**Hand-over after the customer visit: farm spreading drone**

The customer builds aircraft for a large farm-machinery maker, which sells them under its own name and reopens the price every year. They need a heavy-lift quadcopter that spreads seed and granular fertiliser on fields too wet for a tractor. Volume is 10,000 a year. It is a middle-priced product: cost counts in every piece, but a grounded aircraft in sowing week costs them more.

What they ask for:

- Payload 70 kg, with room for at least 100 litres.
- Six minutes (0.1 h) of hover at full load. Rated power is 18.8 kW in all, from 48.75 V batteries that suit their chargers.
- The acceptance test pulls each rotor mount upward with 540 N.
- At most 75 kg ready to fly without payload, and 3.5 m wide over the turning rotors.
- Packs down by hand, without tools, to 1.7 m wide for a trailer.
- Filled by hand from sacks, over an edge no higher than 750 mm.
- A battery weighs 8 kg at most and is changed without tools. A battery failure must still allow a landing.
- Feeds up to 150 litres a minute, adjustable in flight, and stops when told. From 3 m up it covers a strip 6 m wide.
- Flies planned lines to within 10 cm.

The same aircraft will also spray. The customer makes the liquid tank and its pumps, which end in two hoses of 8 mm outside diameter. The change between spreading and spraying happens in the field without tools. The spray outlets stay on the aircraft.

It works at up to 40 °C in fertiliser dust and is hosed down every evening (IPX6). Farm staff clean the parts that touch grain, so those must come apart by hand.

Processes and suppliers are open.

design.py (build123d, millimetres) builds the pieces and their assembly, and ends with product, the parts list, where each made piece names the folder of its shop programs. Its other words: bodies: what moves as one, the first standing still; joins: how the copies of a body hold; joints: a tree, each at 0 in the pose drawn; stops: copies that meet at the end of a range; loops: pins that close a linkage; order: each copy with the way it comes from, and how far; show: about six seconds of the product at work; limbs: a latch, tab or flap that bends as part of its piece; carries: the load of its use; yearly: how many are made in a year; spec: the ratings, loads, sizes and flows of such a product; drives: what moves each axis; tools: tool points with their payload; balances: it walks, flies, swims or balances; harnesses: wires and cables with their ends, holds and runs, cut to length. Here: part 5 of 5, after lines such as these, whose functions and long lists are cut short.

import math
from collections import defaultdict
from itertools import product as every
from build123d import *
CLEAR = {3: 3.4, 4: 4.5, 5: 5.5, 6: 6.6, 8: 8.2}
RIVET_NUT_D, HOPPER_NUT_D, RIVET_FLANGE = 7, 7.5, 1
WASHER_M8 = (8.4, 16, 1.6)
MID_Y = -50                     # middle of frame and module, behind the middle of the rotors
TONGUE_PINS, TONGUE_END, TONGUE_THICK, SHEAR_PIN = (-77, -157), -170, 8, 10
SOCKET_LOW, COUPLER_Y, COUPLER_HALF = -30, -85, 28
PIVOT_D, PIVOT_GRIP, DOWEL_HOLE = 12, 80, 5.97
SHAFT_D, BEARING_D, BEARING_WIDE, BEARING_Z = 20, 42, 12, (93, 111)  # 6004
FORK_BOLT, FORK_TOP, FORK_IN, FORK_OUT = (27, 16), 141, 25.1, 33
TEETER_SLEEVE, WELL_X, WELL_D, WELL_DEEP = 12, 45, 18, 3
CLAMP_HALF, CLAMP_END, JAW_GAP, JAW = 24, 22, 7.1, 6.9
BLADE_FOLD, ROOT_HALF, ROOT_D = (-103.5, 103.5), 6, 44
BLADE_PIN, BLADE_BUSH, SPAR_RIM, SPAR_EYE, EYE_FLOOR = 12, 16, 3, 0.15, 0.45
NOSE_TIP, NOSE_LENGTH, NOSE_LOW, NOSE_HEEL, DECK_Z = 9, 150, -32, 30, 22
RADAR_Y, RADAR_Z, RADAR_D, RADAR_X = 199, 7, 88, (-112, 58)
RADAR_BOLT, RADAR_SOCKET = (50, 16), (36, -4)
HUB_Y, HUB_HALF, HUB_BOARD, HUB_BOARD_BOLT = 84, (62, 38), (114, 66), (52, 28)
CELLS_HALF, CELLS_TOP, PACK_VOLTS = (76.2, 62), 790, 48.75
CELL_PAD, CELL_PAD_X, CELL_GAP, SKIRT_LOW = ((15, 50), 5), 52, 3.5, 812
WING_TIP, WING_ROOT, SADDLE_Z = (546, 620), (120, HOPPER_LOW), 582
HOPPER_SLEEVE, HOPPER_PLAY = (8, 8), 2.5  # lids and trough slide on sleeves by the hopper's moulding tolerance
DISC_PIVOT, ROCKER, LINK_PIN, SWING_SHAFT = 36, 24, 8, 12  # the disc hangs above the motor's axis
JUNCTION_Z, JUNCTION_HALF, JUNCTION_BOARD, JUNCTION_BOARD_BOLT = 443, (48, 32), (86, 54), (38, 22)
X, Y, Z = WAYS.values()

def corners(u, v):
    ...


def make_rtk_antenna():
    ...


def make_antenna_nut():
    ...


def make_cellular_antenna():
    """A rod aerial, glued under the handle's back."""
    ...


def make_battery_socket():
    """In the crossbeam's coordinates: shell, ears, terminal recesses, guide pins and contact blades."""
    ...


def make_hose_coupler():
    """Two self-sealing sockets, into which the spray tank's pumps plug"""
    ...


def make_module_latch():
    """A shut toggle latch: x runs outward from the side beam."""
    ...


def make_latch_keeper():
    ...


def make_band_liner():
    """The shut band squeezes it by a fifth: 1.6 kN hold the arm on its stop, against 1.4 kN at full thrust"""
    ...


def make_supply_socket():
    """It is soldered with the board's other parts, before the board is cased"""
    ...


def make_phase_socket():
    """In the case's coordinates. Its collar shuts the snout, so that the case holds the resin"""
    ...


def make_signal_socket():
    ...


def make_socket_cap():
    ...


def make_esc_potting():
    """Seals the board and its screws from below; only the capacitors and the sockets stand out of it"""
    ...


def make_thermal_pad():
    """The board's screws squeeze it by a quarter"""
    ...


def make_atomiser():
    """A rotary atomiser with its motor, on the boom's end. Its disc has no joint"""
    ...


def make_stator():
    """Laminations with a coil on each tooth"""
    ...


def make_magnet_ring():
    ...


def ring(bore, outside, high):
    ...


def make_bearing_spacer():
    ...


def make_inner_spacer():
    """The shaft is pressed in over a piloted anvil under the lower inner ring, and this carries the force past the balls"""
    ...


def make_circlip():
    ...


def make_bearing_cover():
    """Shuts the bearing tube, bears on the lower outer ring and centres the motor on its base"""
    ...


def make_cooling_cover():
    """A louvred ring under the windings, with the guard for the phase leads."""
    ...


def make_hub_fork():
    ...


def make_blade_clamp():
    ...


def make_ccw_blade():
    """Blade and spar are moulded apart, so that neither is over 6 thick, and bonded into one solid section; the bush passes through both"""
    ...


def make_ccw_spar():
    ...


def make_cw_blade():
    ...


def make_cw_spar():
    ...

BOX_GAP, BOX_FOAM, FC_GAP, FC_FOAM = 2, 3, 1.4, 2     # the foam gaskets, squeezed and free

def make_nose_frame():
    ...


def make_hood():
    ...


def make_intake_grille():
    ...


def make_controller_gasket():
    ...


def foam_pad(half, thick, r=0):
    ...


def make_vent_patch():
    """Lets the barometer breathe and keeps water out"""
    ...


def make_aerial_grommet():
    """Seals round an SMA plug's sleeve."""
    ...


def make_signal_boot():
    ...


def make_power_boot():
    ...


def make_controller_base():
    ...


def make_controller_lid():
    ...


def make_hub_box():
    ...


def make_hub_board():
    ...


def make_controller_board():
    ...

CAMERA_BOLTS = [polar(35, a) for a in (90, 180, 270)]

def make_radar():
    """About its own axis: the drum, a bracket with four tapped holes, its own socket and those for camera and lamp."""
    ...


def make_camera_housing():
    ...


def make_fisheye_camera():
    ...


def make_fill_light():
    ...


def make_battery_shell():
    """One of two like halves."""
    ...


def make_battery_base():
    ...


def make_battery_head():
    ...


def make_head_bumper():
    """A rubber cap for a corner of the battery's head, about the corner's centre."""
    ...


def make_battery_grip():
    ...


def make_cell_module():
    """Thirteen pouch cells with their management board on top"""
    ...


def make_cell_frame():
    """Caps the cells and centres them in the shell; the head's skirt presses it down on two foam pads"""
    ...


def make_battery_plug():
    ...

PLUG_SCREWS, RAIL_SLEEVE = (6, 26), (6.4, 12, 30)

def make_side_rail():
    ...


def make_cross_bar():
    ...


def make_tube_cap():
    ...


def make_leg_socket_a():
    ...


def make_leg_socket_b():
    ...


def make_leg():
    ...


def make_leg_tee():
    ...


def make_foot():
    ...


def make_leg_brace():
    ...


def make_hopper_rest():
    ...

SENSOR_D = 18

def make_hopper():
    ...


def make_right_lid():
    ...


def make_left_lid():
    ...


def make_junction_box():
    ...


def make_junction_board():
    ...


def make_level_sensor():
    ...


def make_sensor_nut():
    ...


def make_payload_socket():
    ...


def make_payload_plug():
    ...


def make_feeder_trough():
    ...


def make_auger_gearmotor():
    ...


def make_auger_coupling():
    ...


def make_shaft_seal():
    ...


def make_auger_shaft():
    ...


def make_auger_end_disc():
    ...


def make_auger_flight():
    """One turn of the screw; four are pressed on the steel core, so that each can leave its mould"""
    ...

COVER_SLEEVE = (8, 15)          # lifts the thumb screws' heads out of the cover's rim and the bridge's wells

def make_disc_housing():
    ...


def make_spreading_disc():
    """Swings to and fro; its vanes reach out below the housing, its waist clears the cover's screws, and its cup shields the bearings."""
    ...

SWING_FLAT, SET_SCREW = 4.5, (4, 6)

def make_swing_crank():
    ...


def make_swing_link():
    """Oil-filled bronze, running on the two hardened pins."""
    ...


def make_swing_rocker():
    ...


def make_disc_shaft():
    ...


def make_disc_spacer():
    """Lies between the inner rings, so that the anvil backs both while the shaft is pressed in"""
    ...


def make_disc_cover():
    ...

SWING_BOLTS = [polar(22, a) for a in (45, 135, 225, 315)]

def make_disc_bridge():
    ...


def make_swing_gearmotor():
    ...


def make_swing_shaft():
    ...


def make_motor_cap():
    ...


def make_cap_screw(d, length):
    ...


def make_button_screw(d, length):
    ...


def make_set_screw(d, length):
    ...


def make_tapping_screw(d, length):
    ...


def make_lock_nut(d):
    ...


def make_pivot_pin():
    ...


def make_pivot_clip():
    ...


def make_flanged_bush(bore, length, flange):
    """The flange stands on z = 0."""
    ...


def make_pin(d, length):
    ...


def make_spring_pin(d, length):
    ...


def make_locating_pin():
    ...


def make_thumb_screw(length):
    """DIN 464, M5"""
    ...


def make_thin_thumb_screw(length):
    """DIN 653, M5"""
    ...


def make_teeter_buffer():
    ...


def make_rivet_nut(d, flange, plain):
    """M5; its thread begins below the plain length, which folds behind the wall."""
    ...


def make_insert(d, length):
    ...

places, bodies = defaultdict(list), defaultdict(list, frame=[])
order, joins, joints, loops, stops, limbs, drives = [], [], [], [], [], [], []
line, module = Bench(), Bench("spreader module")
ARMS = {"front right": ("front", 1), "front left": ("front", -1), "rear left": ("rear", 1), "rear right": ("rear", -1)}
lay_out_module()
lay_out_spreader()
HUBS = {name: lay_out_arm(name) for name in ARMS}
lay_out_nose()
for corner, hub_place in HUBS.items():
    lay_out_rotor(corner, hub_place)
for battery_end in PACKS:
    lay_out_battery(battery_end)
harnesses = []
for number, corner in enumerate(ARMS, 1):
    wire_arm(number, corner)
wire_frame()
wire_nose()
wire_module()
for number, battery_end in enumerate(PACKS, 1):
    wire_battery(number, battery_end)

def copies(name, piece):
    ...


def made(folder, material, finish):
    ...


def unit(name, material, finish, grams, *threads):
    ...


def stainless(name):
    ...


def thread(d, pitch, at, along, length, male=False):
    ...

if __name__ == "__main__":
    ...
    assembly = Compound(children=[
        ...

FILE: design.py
        *copies("Bearing spacer", make_bearing_spacer()),  # Bearing spacer
        *copies("Inner spacer", make_inner_spacer()),  # Inner spacer
        *copies("Bearing cover", make_bearing_cover()),  # Bearing cover
        *copies("Cooling cover", make_cooling_cover()),  # Cooling cover
        *copies("Hub fork", make_hub_fork()),  # Hub fork
        *copies("Blade clamp", make_blade_clamp()),  # Blade clamp
        *copies("Propeller blade CCW", make_ccw_blade()),  # Propeller blade CCW
        *copies("Propeller blade CW", make_cw_blade()),  # Propeller blade CW
        *copies("Blade spar CCW", make_ccw_spar()),  # Blade spar CCW
        *copies("Blade spar CW", make_cw_spar()),  # Blade spar CW
        *copies("Nose frame", make_nose_frame()),  # Nose frame
        *copies("Hood", make_hood()),  # Hood
        *copies("Intake grille", make_intake_grille()),  # Intake grille
        *copies("Flight controller base", make_controller_base()),  # Flight controller base
        *copies("Flight controller lid", make_controller_lid()),  # Flight controller lid
        *copies("Flight controller gasket", make_controller_gasket()),  # Flight controller gasket
        *copies("Flight controller board", make_controller_board()),  # Flight controller board
        *copies("Hub box", make_hub_box()),  # Hub box
        *copies("Hub board", make_hub_board()),  # Hub board
        *copies("Signal boot", make_signal_boot()),  # Signal boot
        *copies("Power boot", make_power_boot()),  # Power boot
        *copies("Camera housing", make_camera_housing()),  # Camera housing
        *copies("Battery shell", make_battery_shell()),  # Battery shell
        *copies("Battery base", make_battery_base()),  # Battery base
        *copies("Cell frame", make_cell_frame()),  # Cell frame
        *copies("Battery head", make_battery_head()),  # Battery head
        *copies("Head bumper", make_head_bumper()),  # Head bumper
        *copies("Battery grip", make_battery_grip()),  # Battery grip
        *copies("Side rail", make_side_rail()),  # Side rail
        *copies("Cross bar", make_cross_bar()),  # Cross bar
        *copies("Leg socket A", make_leg_socket_a()),  # Leg socket A
        *copies("Leg socket B", make_leg_socket_b()),  # Leg socket B
        *copies("Leg", make_leg()),  # Leg
        *copies("Leg tee", make_leg_tee()),  # Leg tee
        *copies("Foot", make_foot()),  # Foot
        *copies("Leg brace", make_leg_brace()),  # Leg brace
        *copies("Hopper rest", make_hopper_rest()),  # Hopper rest
        *copies("Hopper", make_hopper()),  # Hopper
        *copies("Right lid", make_right_lid()),  # Right lid
        *copies("Left lid", make_left_lid()),  # Left lid
        *copies("Junction box", make_junction_box()),  # Junction box
        *copies("Junction board", make_junction_board()),  # Junction board
        *copies("Feeder trough", make_feeder_trough()),  # Feeder trough
        *copies("Auger shaft", make_auger_shaft()),  # Auger shaft
        *copies("Auger end disc", make_auger_end_disc()),  # Auger end disc
        *copies("Auger flight", make_auger_flight()),  # Auger flight
        *copies("Disc housing", make_disc_housing()),  # Disc housing
        *copies("Spreading disc", make_spreading_disc()),  # Spreading disc
        *copies("Disc cover", make_disc_cover()),  # Disc cover
        *copies("Disc bridge", make_disc_bridge()),  # Disc bridge
        *copies("Swing crank", make_swing_crank()),  # Swing crank
        *copies("Swing link", make_swing_link()),  # Swing link
        *copies("Swing rocker", make_swing_rocker()),  # Swing rocker
        *copies("Disc shaft", make_disc_shaft()),  # Disc shaft
        *copies("Disc spacer", make_disc_spacer()),  # Disc spacer
        *copies("Motor cap", make_motor_cap()),  # Motor cap
        *copies("RTK antenna", make_rtk_antenna()),  # RTK antenna
        *copies("Antenna nut", make_antenna_nut()),  # Antenna nut
        *copies("Cellular antenna", make_cellular_antenna()),  # Cellular antenna
        *copies("Battery socket", make_battery_socket()),  # Battery socket
        *copies("Hose coupler", make_hose_coupler()),  # Hose coupler
        *copies("Battery plug", make_battery_plug()),  # Battery plug
        *copies("Cell module", make_cell_module()),  # Cell module
        *copies("Module latch", make_module_latch()),  # Module latch
        *copies("Latch keeper", make_latch_keeper()),  # Latch keeper
        *copies("Stator", make_stator()),  # Stator
        *copies("Magnet ring", make_magnet_ring()),  # Magnet ring
        *copies("Thermal pad", make_thermal_pad()),  # Thermal pad
        *copies("Supply socket", make_supply_socket()),  # Supply socket
        *copies("Phase socket", make_phase_socket()),  # Phase socket
        *copies("Signal socket", make_signal_socket()),  # Signal socket
        *copies("Socket cap", make_socket_cap()),  # Socket cap
        *copies("Atomiser", make_atomiser()),  # Atomiser
        *copies("Radar", make_radar()),  # Radar

        *copies("Fisheye camera", make_fisheye_camera()),  # Fisheye camera
        *copies("Fill light", make_fill_light()),  # Fill light
        *copies("Level sensor", make_level_sensor()),  # Level sensor
        *copies("Sensor nut", make_sensor_nut()),  # Sensor nut
        *copies("Payload socket", make_payload_socket()),  # Payload socket
        *copies("Payload plug", make_payload_plug()),  # Payload plug
        *copies("Auger gearmotor", make_auger_gearmotor()),  # Auger gearmotor
        *copies("Auger coupling", make_auger_coupling()),  # Auger coupling
        *copies("Swing gearmotor", make_swing_gearmotor()),  # Swing gearmotor
        *copies("Swing shaft", make_swing_shaft()),  # Swing shaft
        *copies("Shaft seal", make_shaft_seal()),  # Shaft seal
        *copies("Tube cap", make_tube_cap()),  # Tube cap
        *copies("Teeter buffer", make_teeter_buffer()),  # Teeter buffer
        *copies("Pivot bush", make_flanged_bush(PIVOT_D, 9, 20)),  # Pivot bush
        *copies("Teeter bush", make_flanged_bush(TEETER_SLEEVE, 12, 20)),  # Teeter bush
        *copies("Teeter sleeve", ring(CLEAR[8], TEETER_SLEEVE - 0.02, 2 * FORK_IN)),  # Teeter sleeve
        *copies("Blade washer", ring(BLADE_PIN + 0.2, 40, 1)),  # Blade washer
        *copies("Blade bush", ring(BLADE_PIN + 0.03, BLADE_BUSH, 2 * ROOT_HALF)),  # Blade bush
        *copies("Blade sleeve", ring(CLEAR[8], BLADE_PIN - 0.02, 2 * (JAW_GAP + JAW) - 0.3)),  # Blade sleeve
        *copies("Circlip", make_circlip()),  # Circlip
        *copies("Pivot pin", make_pivot_pin()),  # Pivot pin
        *copies("Shear pin", make_spring_pin(SHEAR_PIN, 12)),  # Shear pin
        *copies("Locating pin", make_locating_pin()),  # Locating pin
        *copies("Link pin", make_pin(LINK_PIN, 15)),  # Link pin
        *copies("Rocker pin", make_spring_pin(4, 20)),  # Rocker pin
        *copies("Thumb screw", make_thumb_screw(30)),  # Thumb screw
        *copies("Short thumb screw", make_thumb_screw(20)),  # Short thumb screw
        *copies("Thin thumb screw", make_thin_thumb_screw(10)),  # Thin thumb screw
        *copies("Band liner", make_band_liner()),  # Band liner
        *copies("Rail sleeve", ring(*RAIL_SLEEVE)),  # Rail sleeve
        *copies("Lid sleeve", ring(5.3, *HOPPER_SLEEVE)),  # Lid sleeve
        *copies("Trough sleeve", ring(5.3, *HOPPER_SLEEVE)),  # Trough sleeve
        *copies("Cover sleeve", ring(5.3, *COVER_SLEEVE)),  # Cover sleeve
        *copies("Speed controller potting", make_esc_potting()),  # Speed controller potting
        *copies("Hub gasket", foam_pad(HUB_HALF, BOX_FOAM, 5)),  # Hub gasket
        *copies("Junction gasket", foam_pad(JUNCTION_HALF, BOX_FOAM, 5)),  # Junction gasket
        *copies("Cell pad", foam_pad(*CELL_PAD)),  # Cell pad
        *copies("Vent patch", make_vent_patch()),  # Vent patch
        *copies("Aerial grommet", make_aerial_grommet()),  # Aerial grommet
        *copies("Rivet nut", make_rivet_nut(RIVET_NUT_D, 10, 4.5)),  # Rivet nut
        *copies("Hopper rivet nut", make_rivet_nut(HOPPER_NUT_D, 12.5, 6)),  # Hopper rivet nut
        *copies("Bearing 6004 outer ring", ring(27.4, BEARING_D, BEARING_WIDE)),  # Bearing 6004 outer ring
        *copies("Bearing 6004 inner ring", ring(SHAFT_D, 27, BEARING_WIDE)),  # Bearing 6004 inner ring
        *copies("Bearing 6001 outer ring", ring(17.5, 28, 8)),  # Bearing 6001 outer ring
        *copies("Bearing 6001 inner ring", ring(12, 17.1, 8)),  # Bearing 6001 inner ring
        *copies("Screw M3x6", make_cap_screw(3, 6)),  # Screw M3x6
        *copies("Screw M3x8", make_cap_screw(3, 8)),  # Screw M3x8
        *copies("Screw M4x12", make_cap_screw(4, 12)),  # Screw M4x12
        *copies("Screw M5x12", make_cap_screw(5, 12)),  # Screw M5x12
        *copies("Screw M5x14", make_cap_screw(5, 14)),  # Screw M5x14
        *copies("Screw M5x20", make_cap_screw(5, 20)),  # Screw M5x20
        *copies("Screw M5x40", make_cap_screw(5, 40)),  # Screw M5x40
        *copies("Screw M6x16", make_cap_screw(6, 16)),  # Screw M6x16
        *copies("Screw M6x45", make_cap_screw(6, 45)),  # Screw M6x45
        *copies("Set screw M4x6", make_set_screw(*SET_SCREW)),  # Set screw M4x6
        *copies("Teeter bolt", make_cap_screw(8, 80)),  # Teeter bolt
        *copies("Button screw M3x6", make_button_screw(3, 6)),  # Button screw M3x6
        *copies("Button screw M4x8", make_button_screw(4, 8)),  # Button screw M4x8
        *copies("Button screw M4x10", make_button_screw(4, 10)),  # Button screw M4x10
        *copies("Button screw M5x10", make_button_screw(5, 10)),  # Button screw M5x10
        *copies("Button screw M5x12", make_button_screw(5, 12)),  # Button screw M5x12
        *copies("Button screw M5x16", make_button_screw(5, 16)),  # Button screw M5x16
        *copies("Button screw M5x20", make_button_screw(5, 20)),  # Button screw M5x20
        *copies("Leg bolt", make_button_screw(5, 50)),  # Leg bolt
        *copies("Blade bolt", make_button_screw(8, 40)),  # Blade bolt
        *copies("Board screw", make_tapping_screw(2.9, 9.5)),  # Board screw
        *copies("Tapping screw", make_tapping_screw(3.5, 9.5)),  # Tapping screw
        *copies("Long tapping screw", make_tapping_screw(3.5, 13)),  # Long tapping screw
        *copies("Controller screw", make_tapping_screw(3.5, 16)),  # Controller screw
        *copies("Lock nut M5", make_lock_nut(5)),  # Lock nut M5
        *copies("Lock nut M8", make_lock_nut(8)),  # Lock nut M8
        *copies("Insert M3", make_insert(3, 4)),  # Insert M3
        *copies("Insert M5", make_insert(5, 8)),  # Insert M5
        *copies("Pivot clip", make_pivot_clip()),  # Pivot clip
        *copies("Washer M5", ring(5.3, 10, 1)),  # Washer M5
        *copies("Washer M8", ring(*WASHER_M8)),  # Washer M8
        *copies("Latch pin", make_pin(6, 32)),  # Latch pin
        *copies("Lever pin", make_pin(6, 36)),  # Lever pin
        *copies("Hook pin", make_pin(4, 36)),  # Hook pin
        *copies("Band pin", make_pin(6, 24)),  # Band pin
        *copies("Disc key pin", make_pin(5, 10)),  # Disc key pin
    ])

A380, NYLON, PROFILE, TUBE = "aluminium A380", "PA6-GF30", "aluminium 6063-T6", "aluminium 6061-T6"
PAINT, GREY = "#262a34 paint", "#454c5c paint"
BLACK, DARK, RED, WHITE = "#22242b plastic", "#403f48 plastic", "#e3262e plastic", "#f4eff0 plastic"
MOTOR = "frameless outer-rotor brushless motor 138 x 27, 48 V 4700 W, 75 rpm/V, sensorless"
AUGER_MOTOR = "brushless planetary gear motor 48 V 300 W 3 N m 900 rpm IP67, with CAN driver limited to 10 A and Hall encoder"
SWING_MOTOR = "brushless planetary gear motor 48 V 150 W 2.1 N m 660 rpm IP67, with CAN driver limited to 6 A and Hall encoder"
POTTING = "two-part polyurethane potting resin, UL 94 V0"
FOAM = "self-adhesive closed-cell EPDM foam pad, UL 94 HF-1,"
LATCH = "toggle latch with keeper and safety catch, 2 kN"
SPIN = 540

product = {
    "name": "Agricultural spreading drone (quadcopter)",
    "yearly": 10000,
    "pieces": {
        "Front crossbeam": made("front_crossbeam", A380, PAINT),
        "Rear crossbeam": made("rear_crossbeam", A380, PAINT),
        "Right side beam": made("right_side_beam", PROFILE, PAINT),
        "Left side beam": made("left_side_beam", PROFILE, PAINT),
        "Wiring duct": made("wiring_duct", "PVC", BLACK),
        "Cable tray": made("cable_tray", NYLON, BLACK),
        "Handle": made("handle", NYLON, BLACK),
        "Right antenna base": made("right_antenna_base", NYLON, BLACK),
        "Left antenna base": made("left_antenna_base", NYLON, BLACK),
        "Battery guide": made("battery_guide", NYLON, BLACK),
        "Battery catch": made("battery_catch", NYLON, BLACK),
        "Front inner tube": made("front_inner_tube", TUBE, PAINT),
        "Rear inner tube": made("rear_inner_tube", TUBE, PAINT),
        "Front outer tube": made("front_outer_tube", TUBE, PAINT),
        "Rear outer tube": made("rear_outer_tube", TUBE, PAINT),
        "Loom grommet": made("loom_grommet", "rubber EPDM", "black rubber"),
        "Rear loom grommet": made("rear_loom_grommet", "rubber EPDM", "black rubber"),
        "Tip grommet": made("tip_grommet", "rubber EPDM", "black rubber"),
        "Half flange": made("half_flange", A380, PAINT),
        "Hinge trough": made("hinge_trough", A380, PAINT),
        "Hinge knuckle": made("hinge_knuckle", A380, PAINT),
        "Latch band": made("latch_band", A380, PAINT),
        "Latch lever": made("latch_lever", NYLON, RED),
        "Hook plate": made("hook_plate", "stainless steel 420", "stainless steel"),
        "Motor base": made("motor_base", A380, PAINT),
        "Tip cover": made("tip_cover", "ASA", RED),
        "Speed controller case": made("esc_case", A380, PAINT),
        "Lamp lens": made("esc_lens", "PC", "white plastic"),
        "Speed controller board": made("esc_board", "FR4", "green plastic"),
        "Controller saddle": made("esc_saddle", NYLON, BLACK),
        "Arm rest": made("arm_rest", NYLON, BLACK),
        "Boom rest": made("boom_rest", NYLON, BLACK),
        "Boom bracket": made("boom_bracket", NYLON, BLACK),
        "Spray boom": made("spray_boom", TUBE, PAINT),
        "Stator carrier": made("stator_carrier", A380, "aluminium"),
        "Rotor bell": made("rotor_bell", A380, PAINT),
        "Motor shaft": made("motor_shaft", "stainless steel 420", "stainless steel"),
        "Bearing spacer": made("bearing_spacer", TUBE, "aluminium"),
        "Inner spacer": made("inner_spacer", TUBE, "aluminium"),
        "Bearing cover": made("bearing_cover", NYLON, BLACK),
        "Cooling cover": made("cooling_cover", NYLON, BLACK),
        "Hub fork": made("hub_fork", A380, PAINT),
        "Blade clamp": made("blade_clamp", TUBE, PAINT),
        "Propeller blade CCW": made("ccw_blade", NYLON, BLACK),
        "Propeller blade CW": made("cw_blade", NYLON, BLACK),
        "Blade spar CCW": made("ccw_spar", NYLON, BLACK),
        "Blade spar CW": made("cw_spar", NYLON, BLACK),
        "Nose frame": made("nose_frame", NYLON, BLACK),
        "Hood": made("hood", "ASA", RED),
        "Intake grille": made("intake_grille", "ASA", BLACK),
        "Flight controller base": made("controller_base", A380, "aluminium"),
        "Flight controller lid": made("controller_lid", A380, "aluminium"),
        "Flight controller gasket": made("controller_gasket", "foam", "black rubber"),
        "Flight controller board": made("controller_board", "FR4", "green plastic"),
        "Hub box": made("hub_box", "PC-ABS V0", BLACK),
        "Hub board": made("hub_board", "FR4", "green plastic"),
        "Signal boot": made("signal_boot", "rubber EPDM", "black rubber"),
        "Power boot": made("power_boot", "rubber EPDM", "black rubber"),
        "Camera housing": made("camera_housing", A380, PAINT),
        "Battery shell": made("battery_shell", "aluminium 5052-H32", "aluminium"),
        "Battery base": made("battery_base", "PC-ABS V0", BLACK),
        "Cell frame": made("cell_frame", "PC-ABS V0", BLACK),
        "Battery head": made("battery_head", "PC-ABS V0", "#d8d2c8 plastic"),
        "Head bumper": made("head_bumper", "rubber EPDM", "black rubber"),
        "Battery grip": made("battery_grip", "PA6", BLACK),
        "Side rail": made("side_rail", PROFILE, GREY),
        "Cross bar": made("cross_bar", PROFILE, GREY),
        "Leg socket A": made("leg_socket_a", A380, GREY),
        "Leg socket B": made("leg_socket_b", A380, GREY),
        "Leg": made("leg", TUBE, GREY),
        "Leg tee": made("leg_tee", A380, GREY),
        "Foot": made("foot", NYLON, DARK),
        "Leg brace": made("leg_brace", TUBE, GREY),
        "Hopper rest": made("hopper_rest", NYLON, BLACK),
        "Hopper": made("hopper", "HDPE", WHITE),
        "Right lid": made("right_lid", "PP", WHITE),
        "Left lid": made("left_lid", "PP", WHITE),
        "Junction box": made("junction_box", "PC-ABS V0", BLACK),
        "Junction board": made("junction_board", "FR4", "green plastic"),
        "Feeder trough": made("feeder_trough", NYLON, BLACK),
        "Auger shaft": made("auger_shaft", "stainless steel 303", "stainless steel"),
        "Auger end disc": made("auger_end_disc", NYLON, DARK),
        "Auger flight": made("auger_flight", NYLON, DARK),
        "Disc housing": made("disc_housing", NYLON, DARK),
        "Spreading disc": made("spreading_disc", NYLON, DARK),
        "Disc cover": made("disc_cover", NYLON, DARK),
        "Disc bridge": made("disc_bridge", NYLON, DARK),
        "Swing crank": made("swing_crank", "sintered stainless steel", "stainless steel"),
        "Swing link": made("swing_link", "sintered bronze", "brass"),
        "Swing rocker": made("swing_rocker", "sintered stainless steel", "stainless steel"),
        "Disc shaft": made("disc_shaft", "stainless steel 303", "stainless steel"),
        "Disc spacer": made("disc_spacer", TUBE, "aluminium"),
        "Motor cap": made("motor_cap", NYLON, DARK),
        "RTK antenna": unit("RTK and radio antenna 38 x 122, stud M16", "ASA", BLACK, 70, thread(16, 1.5, (0, 0, 0), -Z, 11, male=True)),
        "Antenna nut": unit("lock nut M16 x 1.5", "PA6", BLACK, 2, thread(16, 1.5, (0, 0, 0), Z, 5)),
        "Cellular antenna": unit("4G rod antenna 10 x 90", "ABS", BLACK, 12),
        "Battery socket": unit("blade battery socket 60 V 250 A with bus bars and a tap fused at 15 A", "PA6-GF30 V0", BLACK, 260, thread(4, 0.7, (0, COUPLER_Y, SOCKET_LOW), Z, 8)),
        "Hose coupler": unit("twin quick coupler for 8 mm hose, self-sealing", "acetal (POM)", BLACK, 22),
        "Battery plug": unit("blade battery plug 60 V 250 A with screw terminals", "PA6-GF30 V0", "#4a5470 plastic", 150),
        "Cell module": unit("lithium polymer battery module 13S 48.75 V 20 Ah with protection board, fuse, precharge and thermistor", "PET", "#9aa3ad plastic", 5400),
        "Module latch": unit(LATCH, "stainless steel 304", "stainless steel", 70),
        "Latch keeper": unit(LATCH, "stainless steel 304", "stainless steel", 25),
        "Stator": unit(MOTOR, "electrical steel M270-35A", "copper", 1250),
        "Magnet ring": unit(MOTOR, "mild steel S235", "zinc steel", 470),
        "Thermal pad": unit("soft thermal pad 53 x 38 x 1, 6 W/mK", "silicone", "grey rubber", 6.5),
        "Supply socket": unit("latching board socket for two 8 mm bullet plugs, 150 A IP67", "PA6-GF30 V0", BLACK, 16),
        "Phase socket": unit("latching angled board socket for three 8 mm bullet plugs, 150 A IP67", "PA6-GF30 V0", BLACK, 32),
        "Signal socket": unit("snap-in board socket M8, 4 poles IP67", "PA6-GF30 V0", BLACK, 2),
        "Socket cap": unit("sealing cap for M8 sockets", "TPE", "black rubber", 0.6),
        "Atomiser": unit("rotary atomiser 48 V 60 W", "PA6-GF30", BLACK, 260),
        "Radar": unit("4D imaging radar 24 GHz 12 V 6 W IP67, with outlets that pass on 12 V and USB", "ASA", BLACK, 620,
                      *[thread(4, 0.7, (x, NOSE_LENGTH - RADAR_Y, z - 4 - RADAR_Z), Y, 14) for x, z in corners(*RADAR_BOLT)],
                      *[thread(4, 0.7, (RADAR_X[1], *at), -X, 14) for at in CAMERA_BOLTS]),
        "Fisheye camera": unit("USB fisheye camera module 12 V 1 W IP67", "PC", BLACK, 15),
        "Fill light": unit("LED lamp module 12 V 3 W IP67", "PC", "#e8e2b0 plastic", 10),
        "Level sensor": unit("radar level sensor 12 V 1 W IP67, thread M18", "PBT-GF30", BLACK, 35, thread(SENSOR_D, 1, (0, 0, 0), -Z, 16, male=True)),
        "Sensor nut": unit("lock nut M18 x 1", "PA6", BLACK, 2, thread(SENSOR_D, 1, (0, 0, 0), Z, 4)),
        "Payload socket": unit("sealed socket M12 power, 6 poles 8 A, with bracket", "PA6", BLACK, 25, thread(12, 1, (0, -17, 0), X, 8)),
        "Payload plug": unit("sealed plug M12 power, 6 poles 8 A", "PA6", BLACK, 20, thread(12, 1, (0, 0, 0), -X, 8, male=True)),
        "Auger gearmotor": unit(AUGER_MOTOR, TUBE, PAINT, 850),
        "Auger coupling": unit(AUGER_MOTOR, "stainless steel 303", "stainless steel", 140),
        "Swing gearmotor": unit(SWING_MOTOR, TUBE, PAINT, 580, *[thread(4, 0.7, (u, 0, v), -Y, 8) for u, v in SWING_BOLTS]),
        "Swing shaft": unit(SWING_MOTOR, "stainless steel 303", "stainless steel", 26),
        "Shaft seal": unit("lip seal 24 x 35 x 7", "rubber NBR", "black rubber", 6),
        "Tube cap": unit("ribbed tube insert 25 x 32", "LDPE", BLACK, 4),
        "Teeter buffer": unit("polyurethane buffer 12 x 9, 90 Shore A", "rubber PU", "black rubber", 1.2),
        "Pivot bush": unit("flanged plain bush ISO 3547 12 x 14 x 9, PTFE-lined", "phosphor bronze", "brass", 4.5),
        "Teeter bush": unit("flanged plain bush ISO 3547 12 x 14 x 12, PTFE-lined", "phosphor bronze", "brass", 5.5),
        "Teeter sleeve": unit("ground spacer sleeve 12 f7 x 8.2 x 50.2, hardened to 45 HRC", "stainless steel 420", "stainless steel", 23),
        "Blade washer": unit("PTFE thrust washer 12 x 40 x 1", "PTFE", "white plastic", 2.5),
        "Blade bush": unit("plain bush ISO 4379 12 x 16 x 12", "phosphor bronze", "brass", 9.3),
        "Blade sleeve": unit("ground spacer sleeve 12 f7 x 8.2 x 27.7, hardened to 45 HRC", "stainless steel 420", "stainless steel", 13),
        "Circlip": unit("circlip DIN 471 20 x 1.2", "stainless spring steel 301", "stainless steel", 2),
        "Pivot pin": unit("clevis pin 12 g6 x 80 with clip groove, hardened to 45 HRC", "stainless steel 420", "stainless steel", 78),
        "Shear pin": unit("slotted spring pin ISO 8752 10 x 12", "stainless steel 420", "stainless steel", 4.5),
        "Locating pin": unit("tapered locating pin 10 x 14 with stud M5 x 12, thread lock", "stainless steel 303", "stainless steel", 8, thread(5, 0.8, (0, 0, 0), -Z, 12, male=True)),
        "Link pin": unit("hardened dowel pin ISO 8734 8 x 15", "stainless steel 420", "stainless steel", 6),
        "Rocker pin": unit("slotted spring pin ISO 8752 4 x 20", "stainless steel 420", "stainless steel", 1.2),
        "Thumb screw": unit("knurled thumb screw DIN 464 M5 x 30, nylon patch", "stainless steel 303", "stainless steel", 18, thread(5, 0.8, (0, 0, 0), -Z, 30, male=True)),
        "Short thumb screw": unit("knurled thumb screw DIN 464 M5 x 20, nylon patch", "stainless steel 303", "stainless steel", 17, thread(5, 0.8, (0, 0, 0), -Z, 20, male=True)),
        "Thin thumb screw": unit("thin knurled thumb screw DIN 653 M5 x 10, nylon patch", "stainless steel 303", "stainless steel", 11, thread(5, 0.8, (0, 0, 0), -Z, 10, male=True)),
        "Band liner": unit("self-adhesive rubber pad 21 x 12 x 2.5, 80 Shore A", "rubber EPDM", "black rubber", 0.8),
        "Rail sleeve": unit("spacer sleeve 12 x 6.4 x 30", TUBE, "aluminium", 6.6),
        "Lid sleeve": unit("spacer sleeve 8 x 5.3 x 8", "stainless steel 304", "stainless steel", 1.8),
        "Trough sleeve": unit("spacer sleeve 8 x 5.3 x 8", "stainless steel 304", "stainless steel", 1.8),
        "Cover sleeve": unit("spacer sleeve 8 x 5.3 x 15", "stainless steel 304", "stainless steel", 3.3),
        "Speed controller potting": unit(POTTING, "resin", BLACK, 40),
        "Hub gasket": unit(f"{FOAM} 124 x 76 x 3", "foam", "black rubber", 4),
        "Junction gasket": unit(f"{FOAM} 96 x 64 x 3", "foam", "black rubber", 2.6),
        "Cell pad": unit(f"{FOAM} 30 x 100 x 5", "foam", "black rubber", 2),
        "Vent patch": unit("self-adhesive vent patch 10, membrane on a PET ring, IP67", "PET", "white plastic", 0.05),
        "Aerial grommet": unit("rubber grommet 8 x 10 x 2.5", "rubber EPDM", "black rubber", 0.3),
        "Rivet nut": unit("blind rivet nut M5, grip 2.5 to 4.5", "stainless steel 304", "stainless steel", 2, thread(5, 0.8, (0, 0, -4.5), -Z, 9)),
        "Hopper rivet nut": unit("slotted blind rivet nut M5 for plastics, four legs, grip 0.5 to 4.5", "stainless steel 304", "stainless steel", 3.5, thread(5, 0.8, (0, 0, -6), -Z, 9)),
        "Bearing 6004 outer ring": {"bought": "BEARING 6004"},
        "Bearing 6004 inner ring": {"bought": "BEARING 6004"},
        "Bearing 6001 outer ring": {"bought": "BEARING 6001"},
        "Bearing 6001 inner ring": {"bought": "BEARING 6001"},
        "Screw M3x6": stainless("ISO4762 M3x6 A4-80 thread lock"),
        "Screw M3x8": stainless("ISO4762 M3x8 A4-80 thread lock"),
        "Screw M4x12": stainless("ISO4762 M4x12 A4-80 nylon patch"),
        "Screw M5x12": stainless("ISO4762 M5x12 A4-80 thread lock"),
        "Screw M5x14": stainless("ISO4762 M5x14 A4-80 thread lock"),
        "Screw M5x20": stainless("ISO4762 M5x20 A4-80 thread lock"),
        "Screw M5x40": stainless("ISO4762 M5x40 A4-80 thread lock"),
        "Screw M6x16": stainless("ISO4762 M6x16 A4-80 thread lock"),
        "Screw M6x45": stainless("ISO4762 M6x45 A4-80 thread lock"),
        "Set screw M4x6": stainless("ISO4026 M4x6 A4 thread lock"),
        "Teeter bolt": stainless("ISO4762 M8x80 A4-80"),
        "Button screw M3x6": stainless("ISO7380 M3x6 A4-80 nylon patch"),
        "Button screw M4x8": stainless("ISO7380 M4x8 A4-80 nylon patch"),
        "Button screw M4x10": stainless("ISO7380 M4x10 A4-80 nylon patch"),
        "Button screw M5x10": stainless("ISO7380 M5x10 A4-80 thread lock"),
        "Button screw M5x12": stainless("ISO7380 M5x12 A4-80 thread lock"),
        "Button screw M5x16": stainless("ISO7380 M5x16 A4-80 nylon patch"),
        "Button screw M5x20": stainless("ISO7380 M5x20 A4-80 thread lock"),
        "Leg bolt": stainless("ISO7380 M5x50 A4-80 thread lock"),
        "Blade bolt": stainless("ISO7380 M8x40 A4-80"),
        "Board screw": stainless("TAPPING 2.9x9.5 stainless"),
        "Tapping screw": stainless("TAPPING 3.5x9.5 stainless"),
        "Long tapping screw": stainless("TAPPING 3.5x13 stainless"),
        "Controller screw": stainless("TAPPING 3.5x16 stainless"),
        "Lock nut M5": stainless("ISO7040 M5 stainless"),
        "Lock nut M8": stainless("ISO7040 M8 stainless"),
        "Insert M3": {"bought": "INSERT M3x4"},
        "Insert M5": {"bought": "INSERT M5x8"},
        "Pivot clip": stainless("DIN6799 9"),
        "Washer M5": stainless("ISO7089 M5"),
        "Washer M8": stainless("ISO7089 M8"),
        "Latch pin": stainless("ISO2338 6x32"),
        "Lever pin": stainless("ISO2338 6x36"),
        "Hook pin": stainless("ISO2338 4x36"),
        "Band pin": stainless("ISO2338 6x24"),
        "Disc key pin": stainless("ISO2338 5x10"),
    },
    "bodies": bodies, "joins": joins, "joints": joints, "loops": loops, "stops": stops, "limbs": limbs, "drives": drives,
    "harnesses": harnesses, "order": order,
    "balances": True,
    "tools": [{"on": "Hopper-1", "at": [0, MID_Y, SADDLE_Z], "payload_kg": 70}],
    "carries": [{"on": ["Hopper-1"], "newtons": 690}],
    "show": [{"move": {**{f"{name} rotor": SPIN * k for name in ARMS}, "auger": 360 * k, "disc crank": 180 * k}, "seconds": 0.7, "steady": True}
             for k in range(1, 9)],
    # the mass, with batteries and an empty hopper, is an estimate; the loads are the rotors' full thrust
    "spec": {"grams": 58000, "volts": PACK_VOLTS, "watts": 18800, "run_hours": 0.1, "use": "outdoor",
             "loads": [{"on": f"Motor base-{k}", "newtons": 540, "way": Z} for k in range(1, 5)]},
}
